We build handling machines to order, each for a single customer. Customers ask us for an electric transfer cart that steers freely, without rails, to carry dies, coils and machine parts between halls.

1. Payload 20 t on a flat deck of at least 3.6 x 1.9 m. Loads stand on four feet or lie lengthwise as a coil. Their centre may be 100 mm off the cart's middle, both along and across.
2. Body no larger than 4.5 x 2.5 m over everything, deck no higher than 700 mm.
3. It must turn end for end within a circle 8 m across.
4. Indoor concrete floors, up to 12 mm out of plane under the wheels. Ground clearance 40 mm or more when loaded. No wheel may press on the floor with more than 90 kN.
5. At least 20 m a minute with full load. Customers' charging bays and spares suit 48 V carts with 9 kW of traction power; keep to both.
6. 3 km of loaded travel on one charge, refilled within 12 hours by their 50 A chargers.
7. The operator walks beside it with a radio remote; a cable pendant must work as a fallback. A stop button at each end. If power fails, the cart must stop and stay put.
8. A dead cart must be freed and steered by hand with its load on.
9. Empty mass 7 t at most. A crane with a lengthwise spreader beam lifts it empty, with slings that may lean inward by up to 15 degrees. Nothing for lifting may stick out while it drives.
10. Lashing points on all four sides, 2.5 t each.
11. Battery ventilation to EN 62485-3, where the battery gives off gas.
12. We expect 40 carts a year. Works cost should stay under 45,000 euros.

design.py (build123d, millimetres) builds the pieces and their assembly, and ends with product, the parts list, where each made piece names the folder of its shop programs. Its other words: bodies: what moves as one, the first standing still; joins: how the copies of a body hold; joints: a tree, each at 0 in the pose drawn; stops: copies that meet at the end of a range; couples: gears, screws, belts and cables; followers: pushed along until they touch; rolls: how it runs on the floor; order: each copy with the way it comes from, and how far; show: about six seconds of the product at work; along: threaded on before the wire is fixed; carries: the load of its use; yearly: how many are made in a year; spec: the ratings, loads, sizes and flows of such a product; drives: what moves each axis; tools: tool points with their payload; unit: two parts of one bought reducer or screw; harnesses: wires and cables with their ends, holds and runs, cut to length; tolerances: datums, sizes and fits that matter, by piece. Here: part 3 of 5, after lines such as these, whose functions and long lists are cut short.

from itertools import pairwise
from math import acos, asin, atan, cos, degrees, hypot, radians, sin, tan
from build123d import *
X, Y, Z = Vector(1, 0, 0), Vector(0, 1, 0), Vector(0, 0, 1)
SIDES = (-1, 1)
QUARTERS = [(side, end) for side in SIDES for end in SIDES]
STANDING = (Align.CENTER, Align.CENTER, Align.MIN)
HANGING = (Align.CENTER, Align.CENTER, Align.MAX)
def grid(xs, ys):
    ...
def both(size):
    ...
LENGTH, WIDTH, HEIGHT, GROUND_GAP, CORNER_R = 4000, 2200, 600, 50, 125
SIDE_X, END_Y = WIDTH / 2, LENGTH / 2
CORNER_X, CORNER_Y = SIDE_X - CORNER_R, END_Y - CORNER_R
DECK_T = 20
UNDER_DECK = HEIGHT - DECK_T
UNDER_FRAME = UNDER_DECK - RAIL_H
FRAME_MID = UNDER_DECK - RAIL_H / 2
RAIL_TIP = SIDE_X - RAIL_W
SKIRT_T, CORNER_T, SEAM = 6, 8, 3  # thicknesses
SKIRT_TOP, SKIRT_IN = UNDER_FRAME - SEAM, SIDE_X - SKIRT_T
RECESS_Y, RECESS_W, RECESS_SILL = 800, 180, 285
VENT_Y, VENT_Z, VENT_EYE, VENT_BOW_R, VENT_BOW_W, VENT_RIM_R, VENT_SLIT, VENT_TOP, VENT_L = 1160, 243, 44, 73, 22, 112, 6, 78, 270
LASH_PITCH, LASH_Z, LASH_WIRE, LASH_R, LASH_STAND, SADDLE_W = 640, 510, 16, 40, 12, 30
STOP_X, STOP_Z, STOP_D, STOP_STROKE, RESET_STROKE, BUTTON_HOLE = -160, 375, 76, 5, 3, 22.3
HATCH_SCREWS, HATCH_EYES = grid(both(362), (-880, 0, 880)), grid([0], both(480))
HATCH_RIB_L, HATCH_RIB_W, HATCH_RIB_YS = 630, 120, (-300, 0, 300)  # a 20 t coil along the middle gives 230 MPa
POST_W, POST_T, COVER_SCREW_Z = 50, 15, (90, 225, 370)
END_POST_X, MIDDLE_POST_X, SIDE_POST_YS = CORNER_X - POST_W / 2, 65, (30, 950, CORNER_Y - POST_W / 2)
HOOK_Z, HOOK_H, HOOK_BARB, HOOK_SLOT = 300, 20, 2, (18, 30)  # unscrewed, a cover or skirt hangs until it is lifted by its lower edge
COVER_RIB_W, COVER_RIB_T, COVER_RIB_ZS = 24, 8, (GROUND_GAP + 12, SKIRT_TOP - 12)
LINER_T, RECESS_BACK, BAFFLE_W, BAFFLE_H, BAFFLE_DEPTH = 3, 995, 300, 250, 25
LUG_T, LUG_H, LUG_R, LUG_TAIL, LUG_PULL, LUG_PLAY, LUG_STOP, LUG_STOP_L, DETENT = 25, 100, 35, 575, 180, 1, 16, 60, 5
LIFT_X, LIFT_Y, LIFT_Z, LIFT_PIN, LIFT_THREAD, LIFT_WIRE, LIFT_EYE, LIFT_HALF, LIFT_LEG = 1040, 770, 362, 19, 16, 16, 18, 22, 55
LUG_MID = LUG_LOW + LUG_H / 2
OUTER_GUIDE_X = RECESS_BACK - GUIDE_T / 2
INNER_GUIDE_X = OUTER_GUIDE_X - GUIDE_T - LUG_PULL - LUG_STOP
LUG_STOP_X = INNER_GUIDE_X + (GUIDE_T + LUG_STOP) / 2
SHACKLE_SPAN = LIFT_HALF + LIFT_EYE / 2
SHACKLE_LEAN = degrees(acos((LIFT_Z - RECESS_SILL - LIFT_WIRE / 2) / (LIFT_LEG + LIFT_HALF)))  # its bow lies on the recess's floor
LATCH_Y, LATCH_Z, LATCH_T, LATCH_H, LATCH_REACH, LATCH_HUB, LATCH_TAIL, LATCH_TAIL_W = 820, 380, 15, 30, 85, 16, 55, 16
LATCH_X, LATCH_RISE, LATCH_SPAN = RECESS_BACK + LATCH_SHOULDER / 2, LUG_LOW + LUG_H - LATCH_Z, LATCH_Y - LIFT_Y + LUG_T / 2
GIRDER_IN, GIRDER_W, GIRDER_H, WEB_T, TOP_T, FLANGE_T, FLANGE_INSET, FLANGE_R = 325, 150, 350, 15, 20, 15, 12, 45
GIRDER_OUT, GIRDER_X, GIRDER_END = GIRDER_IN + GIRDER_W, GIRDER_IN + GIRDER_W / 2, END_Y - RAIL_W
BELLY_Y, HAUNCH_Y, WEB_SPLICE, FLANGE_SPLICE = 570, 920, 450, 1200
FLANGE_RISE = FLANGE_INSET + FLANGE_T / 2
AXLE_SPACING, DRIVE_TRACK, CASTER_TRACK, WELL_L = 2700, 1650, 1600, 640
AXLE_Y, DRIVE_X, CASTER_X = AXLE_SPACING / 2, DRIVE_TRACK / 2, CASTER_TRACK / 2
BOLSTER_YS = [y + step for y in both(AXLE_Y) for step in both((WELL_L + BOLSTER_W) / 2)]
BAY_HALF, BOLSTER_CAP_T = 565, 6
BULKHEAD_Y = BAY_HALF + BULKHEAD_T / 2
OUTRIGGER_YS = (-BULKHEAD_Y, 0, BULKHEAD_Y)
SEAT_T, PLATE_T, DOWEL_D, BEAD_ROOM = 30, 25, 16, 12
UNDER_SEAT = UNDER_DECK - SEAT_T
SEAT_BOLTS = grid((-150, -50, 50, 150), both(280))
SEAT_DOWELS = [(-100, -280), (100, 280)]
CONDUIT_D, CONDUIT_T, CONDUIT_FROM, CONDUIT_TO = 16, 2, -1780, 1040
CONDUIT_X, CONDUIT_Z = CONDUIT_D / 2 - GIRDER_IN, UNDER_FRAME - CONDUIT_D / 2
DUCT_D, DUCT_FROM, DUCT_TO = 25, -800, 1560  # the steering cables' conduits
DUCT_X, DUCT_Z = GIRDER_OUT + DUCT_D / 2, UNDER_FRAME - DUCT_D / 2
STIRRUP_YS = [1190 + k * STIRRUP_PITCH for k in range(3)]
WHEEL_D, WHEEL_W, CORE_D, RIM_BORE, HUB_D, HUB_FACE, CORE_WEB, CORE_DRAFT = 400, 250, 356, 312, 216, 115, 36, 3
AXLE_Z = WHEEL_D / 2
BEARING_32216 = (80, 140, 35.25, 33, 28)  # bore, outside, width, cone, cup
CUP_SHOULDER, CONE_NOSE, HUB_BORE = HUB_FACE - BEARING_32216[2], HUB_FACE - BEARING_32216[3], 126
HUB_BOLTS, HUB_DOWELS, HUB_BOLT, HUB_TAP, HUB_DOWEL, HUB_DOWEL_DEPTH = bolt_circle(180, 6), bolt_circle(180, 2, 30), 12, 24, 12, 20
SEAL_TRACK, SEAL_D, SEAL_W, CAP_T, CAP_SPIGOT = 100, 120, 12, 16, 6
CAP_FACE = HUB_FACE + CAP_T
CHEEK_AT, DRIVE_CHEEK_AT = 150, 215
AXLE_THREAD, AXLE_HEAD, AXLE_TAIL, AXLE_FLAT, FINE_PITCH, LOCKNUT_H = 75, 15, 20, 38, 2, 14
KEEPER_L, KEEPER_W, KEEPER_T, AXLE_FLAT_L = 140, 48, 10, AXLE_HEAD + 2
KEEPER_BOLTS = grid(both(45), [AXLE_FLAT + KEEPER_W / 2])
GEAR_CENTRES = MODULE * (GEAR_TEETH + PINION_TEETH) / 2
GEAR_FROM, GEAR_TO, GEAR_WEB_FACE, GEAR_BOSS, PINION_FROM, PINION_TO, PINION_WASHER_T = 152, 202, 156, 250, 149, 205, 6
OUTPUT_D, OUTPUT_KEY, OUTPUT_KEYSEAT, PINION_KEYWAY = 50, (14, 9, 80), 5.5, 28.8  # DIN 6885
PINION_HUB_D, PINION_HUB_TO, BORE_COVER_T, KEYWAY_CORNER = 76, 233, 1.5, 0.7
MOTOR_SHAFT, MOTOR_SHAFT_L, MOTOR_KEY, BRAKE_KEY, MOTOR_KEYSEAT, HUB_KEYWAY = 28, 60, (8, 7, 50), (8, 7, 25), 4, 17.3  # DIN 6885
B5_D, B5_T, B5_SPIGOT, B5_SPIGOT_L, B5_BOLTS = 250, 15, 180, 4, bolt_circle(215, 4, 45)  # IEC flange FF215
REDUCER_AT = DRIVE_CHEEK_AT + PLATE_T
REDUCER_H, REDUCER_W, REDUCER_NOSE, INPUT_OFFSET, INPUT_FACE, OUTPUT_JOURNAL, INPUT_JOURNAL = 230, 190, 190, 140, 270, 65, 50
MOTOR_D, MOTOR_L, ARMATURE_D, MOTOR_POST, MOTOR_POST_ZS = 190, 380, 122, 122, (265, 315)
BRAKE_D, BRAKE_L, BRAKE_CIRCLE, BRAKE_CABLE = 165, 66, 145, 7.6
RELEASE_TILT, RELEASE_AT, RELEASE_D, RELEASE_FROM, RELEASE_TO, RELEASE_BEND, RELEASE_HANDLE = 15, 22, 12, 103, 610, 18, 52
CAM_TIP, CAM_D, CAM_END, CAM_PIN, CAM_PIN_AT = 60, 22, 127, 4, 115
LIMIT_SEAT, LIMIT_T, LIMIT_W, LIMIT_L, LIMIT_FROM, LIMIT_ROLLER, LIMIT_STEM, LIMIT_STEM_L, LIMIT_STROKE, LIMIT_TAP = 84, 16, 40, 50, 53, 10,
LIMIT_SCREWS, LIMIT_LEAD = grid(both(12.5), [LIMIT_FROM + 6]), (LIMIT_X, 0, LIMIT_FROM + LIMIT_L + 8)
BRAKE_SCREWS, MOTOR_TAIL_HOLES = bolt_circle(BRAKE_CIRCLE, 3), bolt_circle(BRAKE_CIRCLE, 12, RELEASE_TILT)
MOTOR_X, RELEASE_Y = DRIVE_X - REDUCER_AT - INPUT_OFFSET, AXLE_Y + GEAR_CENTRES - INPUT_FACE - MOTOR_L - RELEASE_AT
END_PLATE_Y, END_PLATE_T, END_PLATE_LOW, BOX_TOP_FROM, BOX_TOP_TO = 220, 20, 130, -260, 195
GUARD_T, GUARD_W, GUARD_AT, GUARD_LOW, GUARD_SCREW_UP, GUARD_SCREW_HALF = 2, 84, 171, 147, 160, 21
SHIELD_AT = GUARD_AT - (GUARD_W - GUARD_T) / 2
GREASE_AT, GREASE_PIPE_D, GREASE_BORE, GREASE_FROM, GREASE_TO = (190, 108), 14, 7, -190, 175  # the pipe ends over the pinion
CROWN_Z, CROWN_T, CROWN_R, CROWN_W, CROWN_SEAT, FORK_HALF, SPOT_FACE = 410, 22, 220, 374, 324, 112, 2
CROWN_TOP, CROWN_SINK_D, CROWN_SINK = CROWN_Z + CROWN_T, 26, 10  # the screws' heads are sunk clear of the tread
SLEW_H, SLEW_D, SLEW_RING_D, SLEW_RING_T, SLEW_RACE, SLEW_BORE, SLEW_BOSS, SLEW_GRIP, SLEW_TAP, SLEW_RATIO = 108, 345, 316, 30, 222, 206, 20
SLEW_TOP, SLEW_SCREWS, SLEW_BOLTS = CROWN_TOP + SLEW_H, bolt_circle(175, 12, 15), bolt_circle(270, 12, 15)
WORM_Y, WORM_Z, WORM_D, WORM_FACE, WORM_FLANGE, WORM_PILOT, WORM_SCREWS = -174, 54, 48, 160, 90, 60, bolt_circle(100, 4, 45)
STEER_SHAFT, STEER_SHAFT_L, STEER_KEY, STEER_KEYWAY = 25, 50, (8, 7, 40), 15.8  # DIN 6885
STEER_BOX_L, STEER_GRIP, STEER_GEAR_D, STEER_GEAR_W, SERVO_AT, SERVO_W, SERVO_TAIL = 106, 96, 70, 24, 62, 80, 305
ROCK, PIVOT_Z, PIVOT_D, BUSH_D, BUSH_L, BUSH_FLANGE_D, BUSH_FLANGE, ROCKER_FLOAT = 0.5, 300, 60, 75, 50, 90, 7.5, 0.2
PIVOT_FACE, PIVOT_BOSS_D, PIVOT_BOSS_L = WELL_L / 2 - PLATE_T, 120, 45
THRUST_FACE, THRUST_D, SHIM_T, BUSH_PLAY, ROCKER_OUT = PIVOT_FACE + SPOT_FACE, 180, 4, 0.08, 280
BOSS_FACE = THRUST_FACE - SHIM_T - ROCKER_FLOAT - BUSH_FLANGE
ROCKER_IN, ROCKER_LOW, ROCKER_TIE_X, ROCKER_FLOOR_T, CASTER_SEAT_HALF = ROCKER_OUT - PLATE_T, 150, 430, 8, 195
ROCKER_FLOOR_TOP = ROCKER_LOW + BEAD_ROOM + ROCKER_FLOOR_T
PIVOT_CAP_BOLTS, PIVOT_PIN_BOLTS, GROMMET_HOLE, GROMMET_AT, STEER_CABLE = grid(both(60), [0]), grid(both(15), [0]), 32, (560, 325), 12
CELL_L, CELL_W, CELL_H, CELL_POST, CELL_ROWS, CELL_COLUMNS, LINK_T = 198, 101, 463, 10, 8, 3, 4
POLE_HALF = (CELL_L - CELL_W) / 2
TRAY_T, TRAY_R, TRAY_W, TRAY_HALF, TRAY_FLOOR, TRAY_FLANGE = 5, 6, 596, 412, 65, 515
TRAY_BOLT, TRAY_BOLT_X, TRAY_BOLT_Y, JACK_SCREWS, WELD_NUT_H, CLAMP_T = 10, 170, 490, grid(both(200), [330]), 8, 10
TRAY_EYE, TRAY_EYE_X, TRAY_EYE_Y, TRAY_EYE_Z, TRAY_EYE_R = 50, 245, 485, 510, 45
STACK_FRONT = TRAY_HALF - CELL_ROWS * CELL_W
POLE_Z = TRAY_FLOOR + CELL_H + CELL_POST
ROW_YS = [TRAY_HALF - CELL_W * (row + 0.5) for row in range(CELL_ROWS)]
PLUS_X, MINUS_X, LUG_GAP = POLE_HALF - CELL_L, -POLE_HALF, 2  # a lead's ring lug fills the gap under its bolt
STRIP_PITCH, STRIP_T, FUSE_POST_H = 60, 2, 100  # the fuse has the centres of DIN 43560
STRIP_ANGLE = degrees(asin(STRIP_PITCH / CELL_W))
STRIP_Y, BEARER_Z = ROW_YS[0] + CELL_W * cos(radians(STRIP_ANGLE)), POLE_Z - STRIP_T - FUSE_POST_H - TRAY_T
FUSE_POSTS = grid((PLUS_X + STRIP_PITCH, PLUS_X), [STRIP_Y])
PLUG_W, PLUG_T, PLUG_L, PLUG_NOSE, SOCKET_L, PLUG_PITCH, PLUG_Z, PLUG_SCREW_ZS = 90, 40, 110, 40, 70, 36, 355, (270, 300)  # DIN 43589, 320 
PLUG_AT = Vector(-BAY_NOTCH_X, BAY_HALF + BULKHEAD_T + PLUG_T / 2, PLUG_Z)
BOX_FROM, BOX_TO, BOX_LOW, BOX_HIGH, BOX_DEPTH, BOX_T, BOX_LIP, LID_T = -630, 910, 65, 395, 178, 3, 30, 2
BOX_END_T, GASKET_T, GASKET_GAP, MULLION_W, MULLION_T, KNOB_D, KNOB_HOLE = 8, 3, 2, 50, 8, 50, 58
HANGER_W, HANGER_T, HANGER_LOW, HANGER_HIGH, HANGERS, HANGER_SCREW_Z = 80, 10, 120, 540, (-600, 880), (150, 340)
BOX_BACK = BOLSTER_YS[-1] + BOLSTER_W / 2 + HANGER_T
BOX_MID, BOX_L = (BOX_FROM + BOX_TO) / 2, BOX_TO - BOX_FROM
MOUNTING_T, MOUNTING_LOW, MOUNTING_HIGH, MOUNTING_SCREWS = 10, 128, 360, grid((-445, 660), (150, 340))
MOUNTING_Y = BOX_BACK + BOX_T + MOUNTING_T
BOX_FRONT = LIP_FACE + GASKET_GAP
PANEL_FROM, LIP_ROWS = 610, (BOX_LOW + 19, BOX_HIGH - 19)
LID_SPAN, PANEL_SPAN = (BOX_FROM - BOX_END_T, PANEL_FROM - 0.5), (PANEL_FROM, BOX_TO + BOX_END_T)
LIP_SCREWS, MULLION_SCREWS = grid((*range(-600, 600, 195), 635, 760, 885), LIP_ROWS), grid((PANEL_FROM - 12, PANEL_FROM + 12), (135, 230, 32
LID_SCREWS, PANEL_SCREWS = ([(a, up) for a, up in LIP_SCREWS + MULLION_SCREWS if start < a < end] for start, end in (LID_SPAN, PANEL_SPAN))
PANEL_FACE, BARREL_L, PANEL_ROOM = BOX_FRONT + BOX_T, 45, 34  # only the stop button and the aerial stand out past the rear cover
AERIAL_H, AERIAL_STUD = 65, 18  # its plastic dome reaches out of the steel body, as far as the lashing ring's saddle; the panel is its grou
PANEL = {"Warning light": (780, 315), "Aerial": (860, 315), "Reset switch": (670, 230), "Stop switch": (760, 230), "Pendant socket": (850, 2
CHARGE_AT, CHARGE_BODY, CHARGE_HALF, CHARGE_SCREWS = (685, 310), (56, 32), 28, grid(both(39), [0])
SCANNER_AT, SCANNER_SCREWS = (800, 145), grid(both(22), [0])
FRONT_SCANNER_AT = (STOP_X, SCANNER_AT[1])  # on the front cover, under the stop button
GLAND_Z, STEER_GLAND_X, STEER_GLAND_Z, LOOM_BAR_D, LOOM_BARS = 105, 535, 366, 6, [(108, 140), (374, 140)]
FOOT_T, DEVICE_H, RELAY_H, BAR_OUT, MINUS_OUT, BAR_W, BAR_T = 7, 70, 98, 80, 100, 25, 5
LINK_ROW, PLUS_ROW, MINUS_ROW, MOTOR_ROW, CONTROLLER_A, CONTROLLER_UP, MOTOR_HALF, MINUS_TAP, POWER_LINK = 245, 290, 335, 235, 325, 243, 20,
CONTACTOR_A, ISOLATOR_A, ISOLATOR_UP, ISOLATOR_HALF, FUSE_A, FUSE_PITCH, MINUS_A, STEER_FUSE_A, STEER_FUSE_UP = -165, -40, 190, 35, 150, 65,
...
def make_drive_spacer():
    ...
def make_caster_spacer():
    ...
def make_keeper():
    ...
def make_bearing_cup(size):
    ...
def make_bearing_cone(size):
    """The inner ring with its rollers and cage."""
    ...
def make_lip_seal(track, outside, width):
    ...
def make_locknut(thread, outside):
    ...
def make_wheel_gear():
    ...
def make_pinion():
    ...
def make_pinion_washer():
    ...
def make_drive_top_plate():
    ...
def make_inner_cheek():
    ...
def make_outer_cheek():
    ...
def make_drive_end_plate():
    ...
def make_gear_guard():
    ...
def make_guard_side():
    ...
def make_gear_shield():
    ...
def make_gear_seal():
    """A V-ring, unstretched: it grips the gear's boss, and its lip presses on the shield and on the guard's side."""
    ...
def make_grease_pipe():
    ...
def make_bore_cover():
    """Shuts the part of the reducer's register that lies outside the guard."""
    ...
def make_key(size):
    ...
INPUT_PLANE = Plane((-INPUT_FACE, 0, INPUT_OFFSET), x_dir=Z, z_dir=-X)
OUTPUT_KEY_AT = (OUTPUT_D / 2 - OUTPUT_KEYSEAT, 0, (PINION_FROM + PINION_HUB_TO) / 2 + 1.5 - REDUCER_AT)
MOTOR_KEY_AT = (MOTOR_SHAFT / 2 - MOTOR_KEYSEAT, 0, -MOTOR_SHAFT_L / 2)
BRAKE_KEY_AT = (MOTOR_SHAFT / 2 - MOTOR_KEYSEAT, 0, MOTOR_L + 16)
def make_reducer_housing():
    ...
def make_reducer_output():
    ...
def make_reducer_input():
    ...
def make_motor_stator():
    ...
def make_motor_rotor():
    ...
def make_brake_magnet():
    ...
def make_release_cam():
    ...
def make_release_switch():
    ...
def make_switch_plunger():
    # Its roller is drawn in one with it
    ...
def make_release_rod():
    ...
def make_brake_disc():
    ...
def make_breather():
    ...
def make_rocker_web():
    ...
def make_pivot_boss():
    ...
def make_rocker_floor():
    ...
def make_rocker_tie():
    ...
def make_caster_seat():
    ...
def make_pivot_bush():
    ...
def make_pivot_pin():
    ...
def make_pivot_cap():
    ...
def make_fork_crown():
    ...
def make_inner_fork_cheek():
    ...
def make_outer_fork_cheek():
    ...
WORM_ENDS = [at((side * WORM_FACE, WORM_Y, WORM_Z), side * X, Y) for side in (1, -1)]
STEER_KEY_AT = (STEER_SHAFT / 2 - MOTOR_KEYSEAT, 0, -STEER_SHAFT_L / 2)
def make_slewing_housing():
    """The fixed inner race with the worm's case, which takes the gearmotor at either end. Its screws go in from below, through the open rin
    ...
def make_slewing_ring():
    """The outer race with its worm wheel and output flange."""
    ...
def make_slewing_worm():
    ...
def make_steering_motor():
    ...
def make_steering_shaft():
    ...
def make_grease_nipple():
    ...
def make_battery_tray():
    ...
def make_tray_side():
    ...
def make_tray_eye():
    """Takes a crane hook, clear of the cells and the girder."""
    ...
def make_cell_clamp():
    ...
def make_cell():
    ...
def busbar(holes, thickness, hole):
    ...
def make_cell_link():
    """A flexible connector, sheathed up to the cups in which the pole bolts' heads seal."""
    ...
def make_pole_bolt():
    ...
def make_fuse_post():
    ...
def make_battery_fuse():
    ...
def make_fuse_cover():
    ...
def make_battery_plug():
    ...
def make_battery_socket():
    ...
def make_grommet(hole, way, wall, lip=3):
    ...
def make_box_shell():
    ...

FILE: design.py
def make_box_end():
    with BuildPart() as end:
        extrude(oblong(0, BOX_DEPTH, BOX_LOW, BOX_HIGH), BOX_END_T / 2, both=True)
        fillet(end.edges().filter_by(Axis.Z), 2 * BOX_T)
    return end.part


def make_loom_bar():
    with BuildPart() as bar:
        Cylinder(LOOM_BAR_D / 2, BOX_L)
    return bar.part


DEVICE_SCREWS = [hole for places, holes, _ in DEVICES.values() for place in places for hole in moved(holes, place)]


def make_mounting_plate():
    with BuildPart() as plate:
        extrude(oblong(BOX_FROM + 8, BOX_TO - 8, MOUNTING_LOW, MOUNTING_HIGH), MOUNTING_T / 2, both=True)
        fillet(plate.edges().filter_by(Axis.Z), 5)
        with Locations(grid(both(STEER_GLAND_X), [STEER_GLAND_Z])):  # room for the glands' nuts
            Hole(36 / 2)
        for diameter, places in ((5, DEVICE_SCREWS + MOUNTING_SCREWS), (3, moved(BOARD_HOLES, BOARD_AT)), (CLEAR[8], grid(HANGERS, HANGER_SCREW_Z))):
            with Locations(places):
                Hole(diameter / 2)
    return plate.part


def make_box_lid():
    with BuildPart() as lid:
        extrude(oblong(*LID_SPAN, BOX_LOW + 4, BOX_HIGH - 4), LID_T / 2, both=True)
        fillet(lid.edges().filter_by(Axis.Z), 3)
        with Locations(LID_SCREWS):
            Hole(CLEAR[5] / 2)
        with Locations((ISOLATOR_A, ISOLATOR_UP)):
            Hole(KNOB_HOLE / 2)
    return lid.part


def make_control_panel():
    with BuildPart() as panel:
        extrude(oblong(*PANEL_SPAN, BOX_LOW + 4, BOX_HIGH - 4), BOX_T / 2, both=True)
        fillet(panel.edges().filter_by(Axis.Z), 3)
        for diameter, places in ((BUTTON_HOLE, [*PANEL.values(), SCANNER_AT]), (CLEAR[5], PANEL_SCREWS + moved(SCANNER_SCREWS, SCANNER_AT)), (CLINCH_HOLE, moved(CHARGE_SCREWS, CHARGE_AT))):
            with Locations(places):
                Hole(diameter / 2)
        with Locations(CHARGE_AT):
            Box(CHARGE_BODY[0] + 1, CHARGE_BODY[1] + 1, BOX_T, mode=Mode.SUBTRACT)
    return panel.part


def make_box_mullion():
    """Backs the joint between lid and panel, flush with the box's lips."""
    with BuildPart() as mullion:
        extrude(oblong(PANEL_FROM - MULLION_W / 2, PANEL_FROM + MULLION_W / 2, BOX_LOW + BOX_LIP + 0.3, BOX_HIGH - BOX_LIP - 0.3), MULLION_T / 2, both=True)
        with Locations(MULLION_SCREWS):
            Hole(5 / 2)
    return mullion.part


def gasket(span, window, screws):
    with BuildPart() as frame:
        extrude(oblong(*span, BOX_LOW + 6, BOX_HIGH - 6), GASKET_T / 2, both=True)
        extrude(oblong(*window, BOX_LOW + BOX_LIP + 4, BOX_HIGH - BOX_LIP - 4), GASKET_T, both=True, mode=Mode.SUBTRACT)
        with Locations(screws):
            Hole(CLEAR[5] / 2)
    return frame.part


def make_lid_gasket():
    return gasket((LID_SPAN[0], PANEL_FROM), (BOX_FROM + 6, PANEL_FROM - MULLION_W / 2), LID_SCREWS)


def make_panel_gasket():
    return gasket(PANEL_SPAN, (PANEL_FROM + MULLION_W / 2, BOX_TO - 6), PANEL_SCREWS)


def make_plus_bar():
    return busbar((STEER_FUSE_A, -CONTROLLER_A, CONTACTOR_A, CONTROLLER_A), BAR_T, CLEAR[8])


def make_minus_bar():
    return busbar((STEER_FUSE_A, MINUS_TAP, *both(CONTROLLER_A), MINUS_A), BAR_T, CLEAR[8])


def make_power_link():
    return busbar(both(POWER_LINK / 2), BAR_T, CLEAR[8])


def device(name, foot, case, height, up=0):
    """A bought unit on the mounting plate: a foot with screw holes, a case, and posts tapped M8."""
    _, holes, terminals = DEVICES[name]
    with BuildPart() as unit:
        with Locations((0, up)):
            Box(*foot, FOOT_T, align=STANDING)
            Box(*case, height, align=STANDING)
        fillet(unit.edges().filter_by(Axis.Z), 4)
        with Locations(holes):
            Hole(CLEAR[5] / 2)
        for terminal in terminals:
            with Locations(terminal):
                Cylinder(9, terminal[2] - height, align=HANGING)
                Hole(8 / 2, 18)
    return unit.part


def make_isolator():
    with BuildPart() as isolator:
        add(device("Isolator", (104, 140), (96, 102), DEVICE_H, 18))
        with Locations((0, 0, DEVICE_H)):
            Hole(12 / 2, 30)
    return isolator.part


def make_isolator_handle():
    with BuildPart() as handle:
        revolve(section([(0, DEVICE_H - 29.9), (5.95, DEVICE_H - 29.9), (5.95, BOX_FRONT - 4), (KNOB_D / 2, BOX_FRONT - 4), (KNOB_D / 2, BOX_FRONT + 10, 2), (0, BOX_FRONT + 10)]), Axis.Z)
        with BuildSketch(Plane.XY.offset(BOX_FRONT + 10)):
            SlotOverall(46, 14, rotation=90)
        extrude(amount=24)
    return handle.part


BARREL = [(0, -BARREL_L), (10, -BARREL_L), (10, -18), (11, -18), (11, 0)]  # IEC 60947-5-1, 22 mm


def make_stop_switch():
    return turned([*BARREL, (STOP_D / 2, 0), (STOP_D / 2, 14, 4), (22, 17), (8, 17), (8, -10), (0, -10)])


def make_stop_button():
    under, tip = 17 + STOP_STROKE, STOP_STROKE - 9
    return turned([(0, tip), (7.9, tip), (7.9, under), (34, under, 2), (34, under + 16, 10), (12, under + 23, 30), (0, under + 23)])


def make_reset_switch():
    return turned([*BARREL, (15, 0), (15, 8, 2), (8, 8), (8, -10), (0, -10)])


def make_reset_button():
    return turned([(0, RESET_STROKE - 10), (7.9, RESET_STROKE - 10), (7.9, 11, 1.5), (0, 11)])


def make_warning_light():
    return turned([*BARREL, (27, 0), (27, 12), (24, 12), (23, PANEL_ROOM, 15), (0, PANEL_ROOM)])


def make_aerial():
    return turned([(0, -AERIAL_STUD), (11, -AERIAL_STUD), (11, 0), (22, 0), (18, AERIAL_H, 10), (0, AERIAL_H)])


def make_pendant_socket():
    return turned([*BARREL, (16, 0), (16, 4), (12, 4), (12, 18), (9, 18), (9, 4), (0, 4)])


def make_bridging_plug():
    return turned([(0, 18), (12, 18), (12, 6), (15, 6), (15, PANEL_ROOM, 3), (0, PANEL_ROOM)])


def make_gauge():
    return turned([*BARREL, (28, 0), (28, 14, 3), (23, 14), (23, 12), (0, 12)])


def make_laser_sensor():
    with BuildPart() as sensor:
        Box(60, 60, PANEL_ROOM, align=STANDING)
        fillet(sensor.edges().filter_by(Axis.Z), 6)
        with Locations((0, 0, PANEL_ROOM)):
            Box(46, 26, 3, mode=Mode.SUBTRACT)  # window
        Cylinder(12 / 2, 18, align=HANGING)
        with Locations(SCANNER_SCREWS):
            Hole(5 / 2, 12)
    return sensor.part


def make_charge_socket():
    with BuildPart() as socket:
        Box(96, 48, FOOT_T, align=STANDING)
        fillet(socket.edges().filter_by(Axis.Z), 6)
        Box(*CHARGE_BODY, 2 * CHARGE_HALF)
        with Locations(CHARGE_SCREWS):
            Hole(CLEAR[5] / 2)
        with Locations([(x, 0, CHARGE_HALF) for x in both(14)]):  # the sleeve contacts lie 12 deep, out of a finger's reach
            Hole(7 / 2, 30)
    return socket.part


def make_socket_cap():
    with BuildPart() as cap:
        with Locations((0, 0, CHARGE_HALF + 3)):
            Box(*[size + 5 for size in CHARGE_BODY], 15, align=HANGING)
        fillet(cap.edges().filter_by(Axis.Z), 3)
        with Locations((0, 0, CHARGE_HALF)):
            Box(*[size - 1.4 for size in CHARGE_BODY], 15, align=HANGING, mode=Mode.SUBTRACT)
    return cap.part


def make_gland(thread, cable):
    with BuildPart() as gland:
        revolve(section([(thread / 2 - 3, -10), (thread / 2, -10), (thread / 2, 0), (thread / 2 + 1, 0), (thread / 2 + 1, 28, 4), (cable / 2, 28), (cable / 2, 14), (thread / 2 - 3, 10)]), Axis.Z)
        with BuildSketch(Plane.XY, Plane.XY.offset(14)):
            add(hexagon(thread + 5))
            Circle(thread / 2, mode=Mode.SUBTRACT)
        extrude(amount=6)
    return gland.part


def make_logic_board():
    with BuildPart() as board:
        Box(BOARD_L, BOARD_W, BOARD_T, align=STANDING)
        with Locations(BOARD_HOLES):
            Hole(CLEAR[3] / 2)
    return board.part


def make_board_pillar():
    with BuildPart() as pillar:
        extrude(hexagon(5.5), PILLAR_H)
        Cylinder(3 / 2, 6, align=HANGING)
        with Locations((0, 0, PILLAR_H)):
            Hole(3 / 2, 7)
    return pillar.part


# Fasteners

def make_hex_bolt(d, length):
    with BuildPart() as bolt:
        extrude(hexagon(METRIC[d][1]), METRIC[d][2])
        Cylinder(d / 2, length, align=HANGING)
    return bolt.part


def make_cap_screw(d, length):
    with BuildPart() as screw:
        Cylinder(METRIC[d][4] / 2, d, align=STANDING)
        Cylinder(d / 2, length, align=HANGING)
        extrude(hexagon(METRIC[d][5], d), -0.55 * d, mode=Mode.SUBTRACT)
    return screw.part


def make_countersunk_screw(d, length):
    with BuildPart() as screw:
        revolve(section([(0, -length), (d / 2, -length), (d / 2, -0.62 * d), (1.12 * d, 0), (0, 0)]), Axis.Z)
        extrude(hexagon(2 * d / 3), -0.44 * d, mode=Mode.SUBTRACT)
    return screw.part


def make_nut(d, flats, height):
    with BuildPart() as nut:
        extrude(hexagon(flats), height)
        Hole(d / 2)
    return nut.part


def make_clinch_nut():
    return turned([(2.5, -0.9), (CLINCH_HOLE / 2, -0.9), (CLINCH_HOLE / 2, 0), (4.35, 0), (4.35, 2), (2.5, 2)])


def make_washer(bore, outside, thickness):
    return turned([(bore / 2, 0), (outside / 2, 0), (outside / 2, thickness), (bore / 2, thickness)])


def make_dowel(d, length):
    return turned(chamfered([(0, 0), (d / 2, 0, d / 10), (d / 2, length, d / 10), (0, length)]))


# Places

def level(x, y, z, side=1, end=1):
    """A level plate, turned over or round to suit its quarter of the cart."""
    return at((side * x, end * y, z), side * end * Z, side * X)


def crosswise(x, y, z=0, side=1):
    """An upright plate across the cart."""
    return at((x, y, z), -side * Y, side * X)


def lengthwise(x, y=0, z=0, end=1):
    """An upright plate along the cart."""
    return at((x, y, z), end * X, end * Y)


def in_box(across, up, out=0):
    return Vector(-across, MOUNTING_Y + out, up)


def boxed(across, up, out=0):
    return at(in_box(across, up, out), Y, -X)


OVER = Rot(180, 0, 0)
DRIVES = [at((side * DRIVE_X, AXLE_Y, AXLE_Z), -side * X, Y) for side in SIDES]
CASTERS = [at((side * CASTER_X, -AXLE_Y, AXLE_Z), -side * X, Y) for side in SIDES]
WHEELS = DRIVES + CASTERS
HUB_FACES = [wheel * OVER for wheel in WHEELS] + CASTERS + DRIVES  # four outer faces, then the inner ones; the last two carry gears
KEEPERS = [lengthwise(wheel.position.X + side * (CHEEK_AT + PLATE_T + KEEPER_T / 2), wheel.position.Y, AXLE_Z, side) for wheel, side in zip(WHEELS, SIDES * 2)]
PINIONS = [drive * Pos(GEAR_CENTRES, 0) for drive in DRIVES]
REDUCERS = [pinion * Pos(0, 0, REDUCER_AT) for pinion in PINIONS]
MOTORS = [reducer * INPUT_PLANE.location for reducer in REDUCERS]
BRAKES = [motor * Pos(0, 0, MOTOR_L) * Rot(0, 0, side * RELEASE_TILT) for motor, side in zip(MOTORS, SIDES)]
RELEASES = [brake * at((0, 0, RELEASE_AT), -X, side * Y) for brake, side in zip(BRAKES, SIDES)]
GREASERS = [at((side * (DRIVE_X - GREASE_FROM), AXLE_Y + GREASE_AT[0], AXLE_Z + GREASE_AT[1]), side * X) for side in SIDES]
SWIVELS = [Pos(side * CASTER_X, -AXLE_Y, CROWN_TOP) for side in SIDES]
WORMS = [swivel * end for swivel, end in zip(SWIVELS, WORM_ENDS)]
PIVOT = crosswise(0, -AXLE_Y - WELL_L / 2, PIVOT_Z)
PIVOT_BOSSES = [at((0, end * BOSS_FACE - AXLE_Y, PIVOT_Z), end * Y) for end in SIDES]
GROMMETS = [at((x, ROCKER_IN + PLATE_T / 2 - AXLE_Y, GROMMET_AT[1]), Y) for x in both(GROMMET_AT[0])]
DRIVE_BOLTS = [at((side * DRIVE_X + x, AXLE_Y + y, UNDER_SEAT - PLATE_T), -Z) for side in SIDES for x, y in SEAT_BOLTS]
LASHINGS = [at((side * (SIDE_X + LASH_STAND), k * LASH_PITCH, LASH_Z), Z, -side * Y) for side in SIDES for k in range(-2, 3)]
LASHINGS += [at((0, end * (END_Y + LASH_STAND), LASH_Z), Z, end * X) for end in SIDES]
LIFTS = [crosswise(side * LIFT_X, end * LIFT_Y, LIFT_Z, end) * Rot(0, 0, side * end * SHACKLE_LEAN) for side, end in QUARTERS]
LATCHES = [lengthwise(side * LATCH_X, end * LATCH_Y, LATCH_Z, end) for side, end in QUARTERS]
# The cover posts' outer faces: four in front, two at the rear, and three behind each skirt; the end ones of each cover take its hooks
POSTS = [crosswise(x, SKIRT_T - END_Y) for x in (-END_POST_X, *both(MIDDLE_POST_X), END_POST_X)] + [crosswise(x, END_Y - SKIRT_T, side=-1) for x in both(END_POST_X)]

HOOKS = POSTS + [lengthwise(side * SKIRT_IN, end * y, end=side) for side, end in QUARTERS for y in SIDE_POST_YS[::2]]
POSTS += [lengthwise(side * SKIRT_IN, end * y, end=side) for side, end in QUARTERS for y in SIDE_POST_YS]
STOPS = [at((STOP_X, -END_Y, STOP_Z), -Y, X), boxed(*PANEL["Stop switch"], PANEL_FACE)]
SCANNERS = [boxed(*SCANNER_AT, PANEL_FACE), at((FRONT_SCANNER_AT[0], -END_Y, FRONT_SCANNER_AT[1]), -Y, X)]
GLANDS = [at((-across, BOX_BACK, GLAND_Z), -Y, X) for across in BATTERY_GLANDS + MOTOR_GLANDS + SIGNAL_GLANDS]
STEER_GLANDS = [at((x, BOX_BACK, STEER_GLAND_Z), -Y, X) for x in both(STEER_GLAND_X)]
CELLS = grid([CELL_L * (column - 1) for column in range(CELL_COLUMNS)], ROW_YS)
POLES = [(x + half, y) for x, y in CELLS for half in both(POLE_HALF)]
LEAD_POSTS = [FUSE_POSTS[1], (MINUS_X, ROW_YS[0])]
# The series runs forward along the left column and zigzags back through the other two: x, y, angle
LINKS = [(-CELL_L + (POLE_HALF if row % 2 else -POLE_HALF), y - CELL_W / 2, 90) for row, y in enumerate(ROW_YS[:-1])] + [(-CELL_L / 2, ROW_YS[-1], 0)]
LINKS += [(CELL_L / 2, y, 0) for y in ROW_YS] + [(-POLE_HALF if row % 2 else CELL_L + POLE_HALF, y - CELL_W / 2, 90) for row, y in enumerate(ROW_YS[:-1])]
LINKS += [(PLUS_X + STRIP_PITCH / 2, (ROW_YS[0] + STRIP_Y) / 2, 90 - STRIP_ANGLE)]  # from the plus pole to the fuse
POWER_LINKS = [CONTACTOR_A + POWER_LINK / 2, FUSE_A - FUSE_PITCH - POWER_LINK / 2]
BAR_BOLTS = [(middle + half, LINK_ROW, BAR_OUT + BAR_T) for middle in POWER_LINKS for half in both(POWER_LINK / 2)]
BAR_BOLTS += [(a, PLUS_ROW, BAR_OUT + BAR_T) for a in (STEER_FUSE_A, CONTACTOR_A, *both(CONTROLLER_A))] + [(a, MINUS_ROW, MINUS_OUT + BAR_T) for a in both(CONTROLLER_A)]
LUG_SEATS = [(a, MOTOR_ROW, BAR_OUT) for a in MOTOR_GLANDS] + [(a, LINK_ROW, BAR_OUT) for a in (FUSE_A, FUSE_A + FUSE_PITCH)]
LUG_SEATS += [(a, MINUS_ROW, MINUS_OUT + BAR_T) for a in (MINUS_A, STEER_FUSE_A, MINUS_TAP)]


def copies(piece, places):
    return [place * piece for place in places]


if __name__ == "__main__":
    deck_z = HEIGHT - DECK_T / 2
    assembly = Compound(children=[
        *copies(make_girder_top(), [level(GIRDER_X, 0, UNDER_DECK - TOP_T / 2, side, side) for side in SIDES]),  # Girder top
        *copies(make_long_web(), [lengthwise(side * (GIRDER_X + out * (GIRDER_W - WEB_T) / 2), end=out) for side, out in QUARTERS]),  # Long web
        *copies(make_short_web(), [lengthwise(side * (GIRDER_X + out * (GIRDER_W - WEB_T) / 2), end=out) for side, out in QUARTERS]),  # Short web
        *copies(make_belly_flange(), [lengthwise(x) for x in both(GIRDER_X)]),  # Belly flange
        *copies(make_end_flange(), [level(GIRDER_X, (GIRDER_END + FLANGE_SPLICE) / 2, UNDER_FRAME + FLANGE_RISE, *quarter) for quarter in QUARTERS]),  # End flange
        *copies(make_diaphragm(), [crosswise(x, y) for x, y in grid(both(GIRDER_X), BOLSTER_YS)]),  # Diaphragm
        *copies(make_middle_bolster(), [Pos(0, y, FRAME_MID) for y in BOLSTER_YS[:2]]),  # Middle bolster
        *copies(make_vented_bolster(), [Pos(0, y, FRAME_MID) for y in BOLSTER_YS[2:]]),  # Vented bolster
        *copies(make_outer_bolster(), [Pos(x, y, FRAME_MID) for x, y in grid(both((GIRDER_OUT + RAIL_TIP) / 2), BOLSTER_YS)]),  # Outer bolster
        *copies(make_bolster_cap(), [lengthwise(x, y, FRAME_MID) for x, y in grid(both(RAIL_TIP - BOLSTER_CAP_T / 2), BOLSTER_YS)]),  # Bolster cap
        *copies(make_bulkhead(), [crosswise(0, y) for y in both(BULKHEAD_Y)]),  # Bulkhead
        *copies(make_outrigger(), [crosswise(0, y, side=side) for side, y in grid(SIDES, OUTRIGGER_YS)]),  # Outrigger
        *copies(make_gusset(), [crosswise(0, y, side=side) for side, y in grid(SIDES, BOLSTER_YS)]),  # Gusset
        *copies(make_drive_seat(), [level(DRIVE_X, AXLE_Y, UNDER_DECK - SEAT_T / 2, side) for side in SIDES]),  # Drive seat
        *copies(make_pivot_hanger(), [crosswise(0, end * (PIVOT_FACE + PLATE_T / 2) - AXLE_Y, PIVOT_Z, end) for end in SIDES]),  # Pivot hanger
        *copies(make_side_rail(), [at((side * SIDE_X, 0, FRAME_MID), -side * X, Y) for side in SIDES]),  # Side rail
        at((0, -END_Y, FRAME_MID), Y, X) * make_end_rail(),  # End rail-1
        at((0, END_Y, FRAME_MID), -Y, X) * make_rear_rail(),  # Rear rail-1
        *copies(make_corner_post(), [at((side * CORNER_X, end * CORNER_Y, GROUND_GAP), Z, side * X if side == end else end * Y) for side, end in QUARTERS]),  # Corner post
        *copies(make_outer_lug_guide(), [lengthwise(side * OUTER_GUIDE_X, end=end) for side, end in QUARTERS]),  # Outer lug guide
        *copies(make_inner_lug_guide(), [lengthwise(side * INNER_GUIDE_X, end=end) for side, end in QUARTERS]),  # Inner lug guide
        *copies(make_lifting_lug(), [crosswise(0, end * LIFT_Y, side=side) for side, end in QUARTERS]),  # Lifting lug
        *copies(make_dowel(LUG_STOP, LUG_STOP_L), [at((side * LUG_STOP_X, end * LIFT_Y - LUG_STOP_L / 2, LUG_MID), Y) for side, end in QUARTERS]),  # Lug stop
        *copies(make_spring_plunger(), [at((side * INNER_GUIDE_X, end * (LIFT_Y - LUG_T / 2), LUG_MID), -end * Y) for side, end in QUARTERS]),  # Spring plunger
        *copies(make_lug_latch(), LATCHES),  # Lug latch
        *copies(make_latch_screw(), [at((side * RECESS_BACK, end * LATCH_Y, LATCH_Z), side * X) for side, end in QUARTERS]),  # Latch screw
        *copies(make_tray_bearer(), [at((0, end * BAY_HALF, BEARER_Z), -Z, end * X) for end in SIDES]),  # Tray bearer
        *copies(make_cover_post(), [post * Pos(0, 0, -POST_T / 2) for post in POSTS]),  # Cover post
        *copies(make_box_hanger(), [crosswise(-across, BOX_BACK - HANGER_T / 2) for across in HANGERS]),  # Box hanger
        *copies(make_cable_stirrup(), [crosswise(0, y) for y in STIRRUP_YS]),  # Cable stirrup
        at((CONDUIT_X, CONDUIT_FROM, CONDUIT_Z), Y) * make_conduit(),  # Conduit-1
        *copies(make_conduit_bush(CONDUIT_D, 10), [at((CONDUIT_X, y, CONDUIT_Z), end * Y) for y, end in zip((CONDUIT_FROM, CONDUIT_TO), SIDES)]),  # Conduit bush
        *copies(make_steering_conduit(), [at((x, DUCT_FROM, DUCT_Z), Y) for x in both(DUCT_X)]),  # Steering conduit
        *copies(make_conduit_bush(DUCT_D, STEER_CABLE), [at((x, y, DUCT_Z), end * Y) for x in both(DUCT_X) for y, end in zip((DUCT_FROM, DUCT_TO), SIDES)]),  # Large conduit bush
        *copies(make_deck_side_strip(), [level(0, 0, deck_z, *quarter) for quarter in QUARTERS]),  # Deck side strip
        *copies(make_deck_end_strip(), [level(0, 0, deck_z, end, end) for end in SIDES]),  # Deck end strip
        *copies(make_deck_end_plate(), [level(0, 0, deck_z, end, end) for end in SIDES]),  # Deck end plate
        *copies(make_deck_middle_plate(), [level(0, 0, deck_z, side, side) for side in SIDES]),  # Deck middle plate
        Pos(0, 0, deck_z) * make_hatch(),  # Hatch-1
        *copies(make_hatch_rib(), [Pos(0, y, deck_z - DECK_T) for y in HATCH_RIB_YS]),  # Hatch rib
        *copies(make_countersunk_screw(12, 40), [Pos(x, y, HEIGHT) for x, y in HATCH_SCREWS]),  # Hatch screw
        *copies(make_side_skirt(), [lengthwise(side * (SIDE_X - SKIRT_T / 2), end=side) for side in SIDES]),  # Side skirt
        *copies(make_mirrored_skirt(), [lengthwise(side * (SIDE_X - SKIRT_T / 2), end=side) for side in SIDES]),  # Mirrored skirt
        *copies(make_recess_wall(), [lengthwise(side * (SKIRT_IN + RECESS_BACK) / 2, end * RECESS_Y) for side, end in QUARTERS]),  # Recess wall
        *copies(make_vent_baffle(), [level(SKIRT_IN, VENT_Y, VENT_Z - 20, *quarter) for quarter in QUARTERS]),  # Vent baffle
        crosswise(0, SKIRT_T / 2 - END_Y) * make_left_front_cover(),  # Left front cover-1
        crosswise(0, SKIRT_T / 2 - END_Y) * make_right_front_cover(),  # Right front cover-1
        crosswise(0, END_Y - SKIRT_T / 2, side=-1) * make_rear_cover(),  # Rear cover-1
        *copies(make_cover_rib(), [Pos(0, END_Y - SKIRT_T - COVER_RIB_W / 2, z) for z in COVER_RIB_ZS]),  # Cover rib
        *copies(make_cover_hook(), [post * at((0, HOOK_Z, 0), X, -Z) for post in HOOKS]),  # Cover hook
        *copies(make_countersunk_screw(6, 16), [post * Pos(0, z, SKIRT_T) for post in POSTS for z in COVER_SCREW_Z]),  # Cover screw
        *copies(make_ring_saddle(), LASHINGS),  # Ring saddle
        *copies(make_lashing_ring(), LASHINGS),  # Lashing ring
        *copies(make_lifting_ring(), LIFTS),  # Lifting ring
        *copies(make_ring_pin(), [lift * Pos(0, 0, SHACKLE_SPAN) for lift in LIFTS]),  # Ring pin

        *copies(make_wheel_core(), WHEELS),  # Wheel core
        *copies(make_polyurethane_tread(), WHEELS),  # Polyurethane tread
        *copies(make_bearing_cup(BEARING_32216), [face * Pos(0, 0, CUP_SHOULDER) for face in HUB_FACES]),  # Wheel bearing cup
        *copies(make_bearing_cone(BEARING_32216), [face * Pos(0, 0, CUP_SHOULDER) for face in HUB_FACES]),  # Wheel bearing cone
        *copies(make_lip_seal(SEAL_TRACK, SEAL_D, SEAL_W), [face * Pos(0, 0, CAP_FACE) * OVER for face in HUB_FACES]),  # Hub seal
        *copies(make_hub_cap(), HUB_FACES[:6]),  # Hub cap
        *copies(make_hex_bolt(HUB_BOLT, 35), [face * Pos(x, y, CAP_FACE) for face in HUB_FACES[:6] for x, y in HUB_BOLTS]),  # Cap bolt
        *copies(make_bearing_sleeve(), [wheel * Pos(0, 0, -CONE_NOSE) for wheel in WHEELS]),  # Bearing sleeve
        *copies(make_drive_spacer(), [wheel * Pos(0, 0, HUB_FACE) for wheel in DRIVES]),  # Drive spacer
        *copies(make_caster_spacer(), [wheel * Pos(0, 0, HUB_FACE) for wheel in CASTERS]),  # Caster spacer
        *copies(make_drive_axle(), [at(wheel.position, -side * X, Z) for wheel, side in zip(DRIVES, SIDES)]),  # Drive axle
        *copies(make_caster_axle(), [at(wheel.position, -side * X, Z) for wheel, side in zip(CASTERS, SIDES)]),  # Caster axle
        *copies(make_locknut(AXLE_THREAD, 98), [wheel * Pos(0, 0, cheek + PLATE_T) for wheel, cheek in zip(WHEELS, [DRIVE_CHEEK_AT] * 2 + [CHEEK_AT] * 2)]),  # Axle locknut
        *copies(make_keeper(), KEEPERS),  # Keeper
        *copies(make_hex_bolt(12, 30), [keeper * Pos(x, y, KEEPER_T / 2) for keeper in KEEPERS for x, y in KEEPER_BOLTS]),  # Keeper bolt

        *copies(make_drive_top_plate(), [level(DRIVE_X, AXLE_Y, UNDER_SEAT - PLATE_T / 2, side) for side in SIDES]),  # Drive top plate
        *copies(make_inner_cheek(), [lengthwise(x, AXLE_Y, AXLE_Z) for x in both(DRIVE_X - DRIVE_CHEEK_AT - PLATE_T / 2)]),  # Inner cheek
        *copies(make_outer_cheek(), [lengthwise(x, AXLE_Y, AXLE_Z) for x in both(DRIVE_X + CHEEK_AT + PLATE_T / 2)]),  # Outer cheek
        *copies(make_drive_end_plate(), [crosswise(side * DRIVE_X, AXLE_Y + end * (END_PLATE_Y + END_PLATE_T / 2), AXLE_Z, -side) for side, end in QUARTERS]),  # Drive end plate
        *copies(make_dowel(DOWEL_D, 45), [Pos(side * (DRIVE_X + x), AXLE_Y + y, UNDER_SEAT - PLATE_T) for side in SIDES for x, y in SEAT_DOWELS]),  # Seat dowel
        *copies(make_washer(21, 37, 3), DRIVE_BOLTS),  # Seat washer
        *copies(make_hex_bolt(20, 55), [place * Pos(0, 0, 3) for place in DRIVE_BOLTS]),  # Drive bolt
        *copies(make_wheel_gear(), DRIVES),  # Wheel gear
        *copies(make_hex_bolt(HUB_BOLT, 60), [wheel * Pos(x, y, GEAR_WEB_FACE) for wheel in DRIVES for x, y in HUB_BOLTS]),  # Gear bolt
        *copies(make_dowel(HUB_DOWEL, 50), [wheel * Pos(x, y, HUB_FACE - HUB_DOWEL_DEPTH) for wheel in DRIVES for x, y in HUB_DOWELS]),  # Gear dowel
        *copies(make_pinion(), PINIONS),  # Pinion
        *copies(make_pinion_washer(), [pinion * Pos(0, 0, PINION_FROM - PINION_WASHER_T / 2) for pinion in PINIONS]),  # Pinion washer
        *copies(make_hex_bolt(16, 40), [pinion * Pos(0, 0, PINION_FROM - PINION_WASHER_T) * OVER for pinion in PINIONS]),  # Pinion bolt
        *copies(make_key(OUTPUT_KEY), [reducer * Pos(OUTPUT_KEY_AT) for reducer in REDUCERS]),  # Pinion key
        *copies(make_gear_guard(), [lengthwise(x, AXLE_Y, AXLE_Z) for x in both(DRIVE_X - GUARD_AT)]),  # Gear guard
        *copies(make_guard_side(), [lengthwise(x, AXLE_Y, AXLE_Z) for x in both(DRIVE_X - SHIELD_AT)]),  # Guard side
        *copies(make_gear_shield(), [lengthwise(x, AXLE_Y, AXLE_Z) for x in both(DRIVE_X - SHIELD_AT)]),  # Gear shield
        *copies(make_gear_seal(), DRIVES),  # Gear seal
        *copies(make_grease_pipe(), GREASERS),  # Grease pipe
        *copies(make_grease_nipple(), GREASERS),  # Grease nipple
        *copies(make_hex_bolt(8, 16), [at((side * (DRIVE_X - GUARD_AT) + x, AXLE_Y + end * (GUARD_HALF + GUARD_T / 2), AXLE_Z + GUARD_SCREW_UP), end * Y)
                                       for side, end in QUARTERS for x in both(GUARD_SCREW_HALF)]),  # Guard bolt
        *copies(make_reducer_housing(), REDUCERS),  # Reducer housing
        *copies(make_reducer_output(), REDUCERS),  # Reducer output
        *copies(make_reducer_input(), MOTORS),  # Reducer input
        *copies(make_bore_cover(), [reducer * Pos(0, 0, -PLATE_T - BORE_COVER_T / 2) for reducer in REDUCERS]),  # Bore cover
        *copies(make_hex_bolt(12, 40), [reducer * Pos(x, y, -PLATE_T - (BORE_COVER_T if x > 0 else 0)) * OVER for reducer in REDUCERS for x, y in B5_BOLTS]),  # Reducer bolt
        *copies(make_breather(), [Pos(x, AXLE_Y + GEAR_CENTRES, AXLE_Z + REDUCER_H / 2) for x in both(MOTOR_X)]),  # Breather
        *copies(make_hex_bolt(12, 10), [Pos(x, AXLE_Y + GEAR_CENTRES, AXLE_Z - REDUCER_H / 2) * OVER for x in both(MOTOR_X)]),  # Drain plug
        *copies(make_motor_stator(), MOTORS),  # Motor stator
        *copies(make_motor_rotor(), MOTORS),  # Motor rotor
        *copies(make_key(MOTOR_KEY), [motor * Pos(MOTOR_KEY_AT) for motor in MOTORS]),  # Motor key
        *copies(make_cap_screw(12, 30), [motor * Pos(x, y, B5_T) for motor in MOTORS for x, y in B5_BOLTS]),  # Motor screw
        *copies(make_hex_bolt(8, 16), [motor * at((MOTOR_POST + LUG_GAP, 0, z), X) for motor in MOTORS for z in MOTOR_POST_ZS]),  # Motor terminal bolt
        *copies(make_brake_magnet(), BRAKES),  # Brake magnet
        *copies(make_release_cam(), RELEASES),  # Release cam
        *copies(make_release_rod(), RELEASES),  # Release rod
        *copies(make_dowel(CAM_PIN, CAM_D), [release * at((0, -CAM_D / 2, CAM_PIN_AT), Y) for release in RELEASES]),  # Release pin
        *copies(make_release_switch(), BRAKES),  # Release switch
        *copies(make_switch_plunger(), BRAKES),  # Switch plunger
        *copies(make_cap_screw(5, 25), [brake * at((-LIMIT_SEAT - LIMIT_T, y, z), -X) for brake in BRAKES for y, z in LIMIT_SCREWS]),  # Switch screw
        *copies(make_brake_disc(), [motor * Pos(0, 0, MOTOR_L) for motor in MOTORS]),  # Brake disc
        *copies(make_key(BRAKE_KEY), [motor * Pos(BRAKE_KEY_AT) for motor in MOTORS]),  # Brake key
        *copies(make_cap_screw(8, 80), [brake * Pos(x, y, BRAKE_L) for brake in BRAKES for x, y in BRAKE_SCREWS]),  # Brake screw

        *copies(make_rocker_web(), [crosswise(0, y - AXLE_Y, PIVOT_Z) for y in both(ROCKER_IN + PLATE_T / 2)]),  # Rocker web
        Pos(0, -AXLE_Y, ROCKER_FLOOR_TOP - ROCKER_FLOOR_T / 2) * make_rocker_floor(),  # Rocker floor-1
        *copies(make_rocker_tie(), [lengthwise(x, -AXLE_Y) for x in both(ROCKER_TIE_X)]),  # Rocker tie
        *copies(make_caster_seat(), [swivel * Pos(0, 0, SLEW_H - SPOT_FACE + SEAT_T / 2) * OVER for swivel in SWIVELS]),  # Caster seat
        *copies(make_pivot_boss(), PIVOT_BOSSES),  # Pivot boss
        *copies(make_pivot_bush(), PIVOT_BOSSES),  # Pivot bush
        *copies(make_washer(PIVOT_D + 0.2, BUSH_FLANGE_D, SHIM_T), [boss * Pos(0, 0, BUSH_FLANGE + ROCKER_FLOAT) for boss in PIVOT_BOSSES]),  # Pivot shim
        PIVOT * make_pivot_pin(),  # Pivot pin-1
        PIVOT * Pos(0, 0, KEEPER_T / 2) * make_pivot_cap(),  # Pivot cap-1
        *copies(make_hex_bolt(12, 30), [PIVOT * Pos(x, y, KEEPER_T) for x, y in PIVOT_CAP_BOLTS + PIVOT_PIN_BOLTS]),  # Pivot bolt
        *copies(make_grommet(GROMMET_HOLE, STEER_CABLE, PLATE_T), GROMMETS),  # Grommet
        *copies(make_slewing_housing(), SWIVELS),  # Slewing housing
        *copies(make_slewing_ring(), SWIVELS),  # Slewing ring
        *copies(make_slewing_worm(), WORMS),  # Slewing worm
        *copies(make_cap_screw(16, 100), [swivel * Pos(x, y, SLEW_H - SLEW_GRIP) * OVER for swivel in SWIVELS for x, y in SLEW_SCREWS]),  # Housing screw
        *copies(make_steering_motor(), WORMS),  # Steering motor
        *copies(make_steering_shaft(), WORMS),  # Steering shaft
        *copies(make_key(STEER_KEY), [worm * Pos(STEER_KEY_AT) for worm in WORMS]),  # Steering key
        *copies(make_cap_screw(8, 110), [worm * Pos(x, y, STEER_GRIP) for worm in WORMS for x, y in WORM_SCREWS]),  # Steering screw
        *copies(make_fork_crown(), [swivel * Pos(0, 0, -CROWN_T) for swivel in SWIVELS]),  # Fork crown
        *copies(make_inner_fork_cheek(), [lengthwise(x, -AXLE_Y, AXLE_Z) for x in both(CASTER_X - CHEEK_AT - PLATE_T / 2)]),  # Inner fork cheek
        *copies(make_outer_fork_cheek(), [lengthwise(x, -AXLE_Y, AXLE_Z) for x in both(CASTER_X + CHEEK_AT + PLATE_T / 2)]),  # Outer fork cheek
        *copies(make_cap_screw(16, 35), [swivel * Pos(x, y, CROWN_SINK - CROWN_T) * OVER for swivel in SWIVELS for x, y in SLEW_BOLTS]),  # Caster bolt

        lengthwise(0) * make_battery_tray(),  # Battery tray-1
        *copies(make_tray_side(), [lengthwise(x) for x in both((TRAY_W + TRAY_T) / 2)]),  # Tray side
        *copies(make_tray_eye(), [crosswise(0, end * TRAY_EYE_Y, side=side) for side, end in QUARTERS]),  # Tray eye
        crosswise(0, STACK_FRONT - CLAMP_T / 2) * make_cell_clamp(),  # Cell clamp-1
        *copies(make_hex_bolt(10, 35), [at((x, STACK_FRONT - CLAMP_T - 35, z), -Y) for x, z in JACK_SCREWS]),  # Jack screw
        *copies(make_nut(10, 17, WELD_NUT_H), [at((x, -TRAY_HALF - TRAY_T, z), -Y) for x, z in JACK_SCREWS]),  # Weld nut
        *copies(make_nut(10, METRIC[10][1], METRIC[10][3]), [at((x, -TRAY_HALF - TRAY_T - WELD_NUT_H, z), -Y) for x, z in JACK_SCREWS]),  # Jack nut
        *copies(make_hex_bolt(TRAY_BOLT, 16), [Pos(x, y, BEARER_Z + TRAY_T) for x, y in grid(both(TRAY_BOLT_X), both(TRAY_BOLT_Y))]),  # Tray bolt
        *copies(make_cell(), [Pos(x, y, TRAY_FLOOR) for x, y in CELLS]),  # Cell
        *copies(make_cell_link(), [Location((x, y, POLE_Z), angle) for x, y, angle in LINKS]),  # Cell link
        *copies(make_pole_bolt(), [Pos(*pole, POLE_Z + LINK_T) for pole in POLES + FUSE_POSTS if pole not in LEAD_POSTS]
                + [Pos(*post, POLE_Z + LUG_GAP) for post in LEAD_POSTS]),  # Pole bolt
        *copies(make_fuse_post(), [Pos(*post, BEARER_Z + TRAY_T) for post in FUSE_POSTS]),  # Fuse post

        *copies(make_hex_bolt(10, 20), [Pos(*post, BEARER_Z) * OVER for post in FUSE_POSTS]),  # Post bolt
        Pos(PLUS_X + STRIP_PITCH / 2, STRIP_Y, POLE_Z) * make_battery_fuse(),  # Battery fuse-1
        Pos(PLUS_X + STRIP_PITCH / 2, STRIP_Y, POLE_Z) * make_fuse_cover(),  # Fuse cover-1
        Pos(PLUG_AT) * make_battery_plug(),  # Battery plug-1
        Pos(PLUG_AT) * make_battery_socket(),  # Battery socket-1
        *copies(make_cap_screw(6, 50), [at((PLUG_AT.X, PLUG_AT.Y + PLUG_T / 2, z), Y) for z in PLUG_SCREW_ZS]),  # Plug screw

        lengthwise(-BOX_MID, BOX_BACK) * make_box_shell(),  # Box shell-1
        *copies(make_box_end(), [lengthwise(x - BOX_MID, BOX_BACK) for x in both((BOX_L + BOX_END_T) / 2)]),  # Box end
        *copies(make_loom_bar(), [at(in_box(BOX_MID, *place), X) for place in LOOM_BARS]),  # Loom bar
        boxed(0, 0, -MOUNTING_T / 2) * make_mounting_plate(),  # Mounting plate-1
        *copies(make_cap_screw(5, 12), [boxed(*place, -MOUNTING_T - BOX_T) * OVER for place in MOUNTING_SCREWS]),  # Mounting screw
        *copies(make_cap_screw(8, 25), [boxed(*place) for place in grid(HANGERS, HANGER_SCREW_Z)]),  # Box screw
        *copies(device("Motor controller", (170, 220), (130, 212), DEVICE_H), [boxed(*place) for place in DEVICES["Motor controller"][0]]),  # Motor controller
        boxed(CONTACTOR_A, LINK_ROW) * device("Contactor", (88, 124), (56, 116), DEVICE_H),  # Contactor-1
        boxed(ISOLATOR_A, ISOLATOR_UP) * make_isolator(),  # Isolator-1
        boxed(ISOLATOR_A, ISOLATOR_UP) * make_isolator_handle(),  # Isolator handle-1
        boxed(FUSE_A, LINK_ROW) * device("Fuse box", (168, 78), (160, 44), DEVICE_H),  # Fuse box-1
        boxed(MINUS_A, MINUS_ROW) * device("Minus post", (70, 40), (32, 32), MINUS_OUT - 10),  # Minus post-1
        boxed(*DEVICES["Control fuse"][0][0]) * device("Control fuse", (72, 28), (44, 22), 30),  # Control fuse-1
        boxed(*DEVICES["Converter"][0][0]) * device("Converter", (110, 182), (100, 150), 50),  # Converter-1
        boxed(*DEVICES["Radio receiver"][0][0]) * device("Radio receiver", (104, 102), (100, 70), 32),  # Radio receiver-1
        boxed(*DEVICES["Safety relay"][0][0]) * device("Safety relay", (36, 140), (23, 100), RELAY_H),  # Safety relay-1
        boxed(STEER_FUSE_A, STEER_FUSE_UP) * device("Steering fuse box", (46, 192), (40, 166), DEVICE_H),  # Steering fuse box-1
        *copies(make_cap_screw(5, 16), [boxed(*place, FOOT_T) for place in DEVICE_SCREWS]),  # Device screw
        boxed(0, PLUS_ROW, BAR_OUT + BAR_T / 2) * make_plus_bar(),  # Plus bar-1
        boxed(0, MINUS_ROW, MINUS_OUT + BAR_T / 2) * make_minus_bar(),  # Minus bar-1
        *copies(make_power_link(), [boxed(across, LINK_ROW, BAR_OUT + BAR_T / 2) for across in POWER_LINKS]),  # Power link
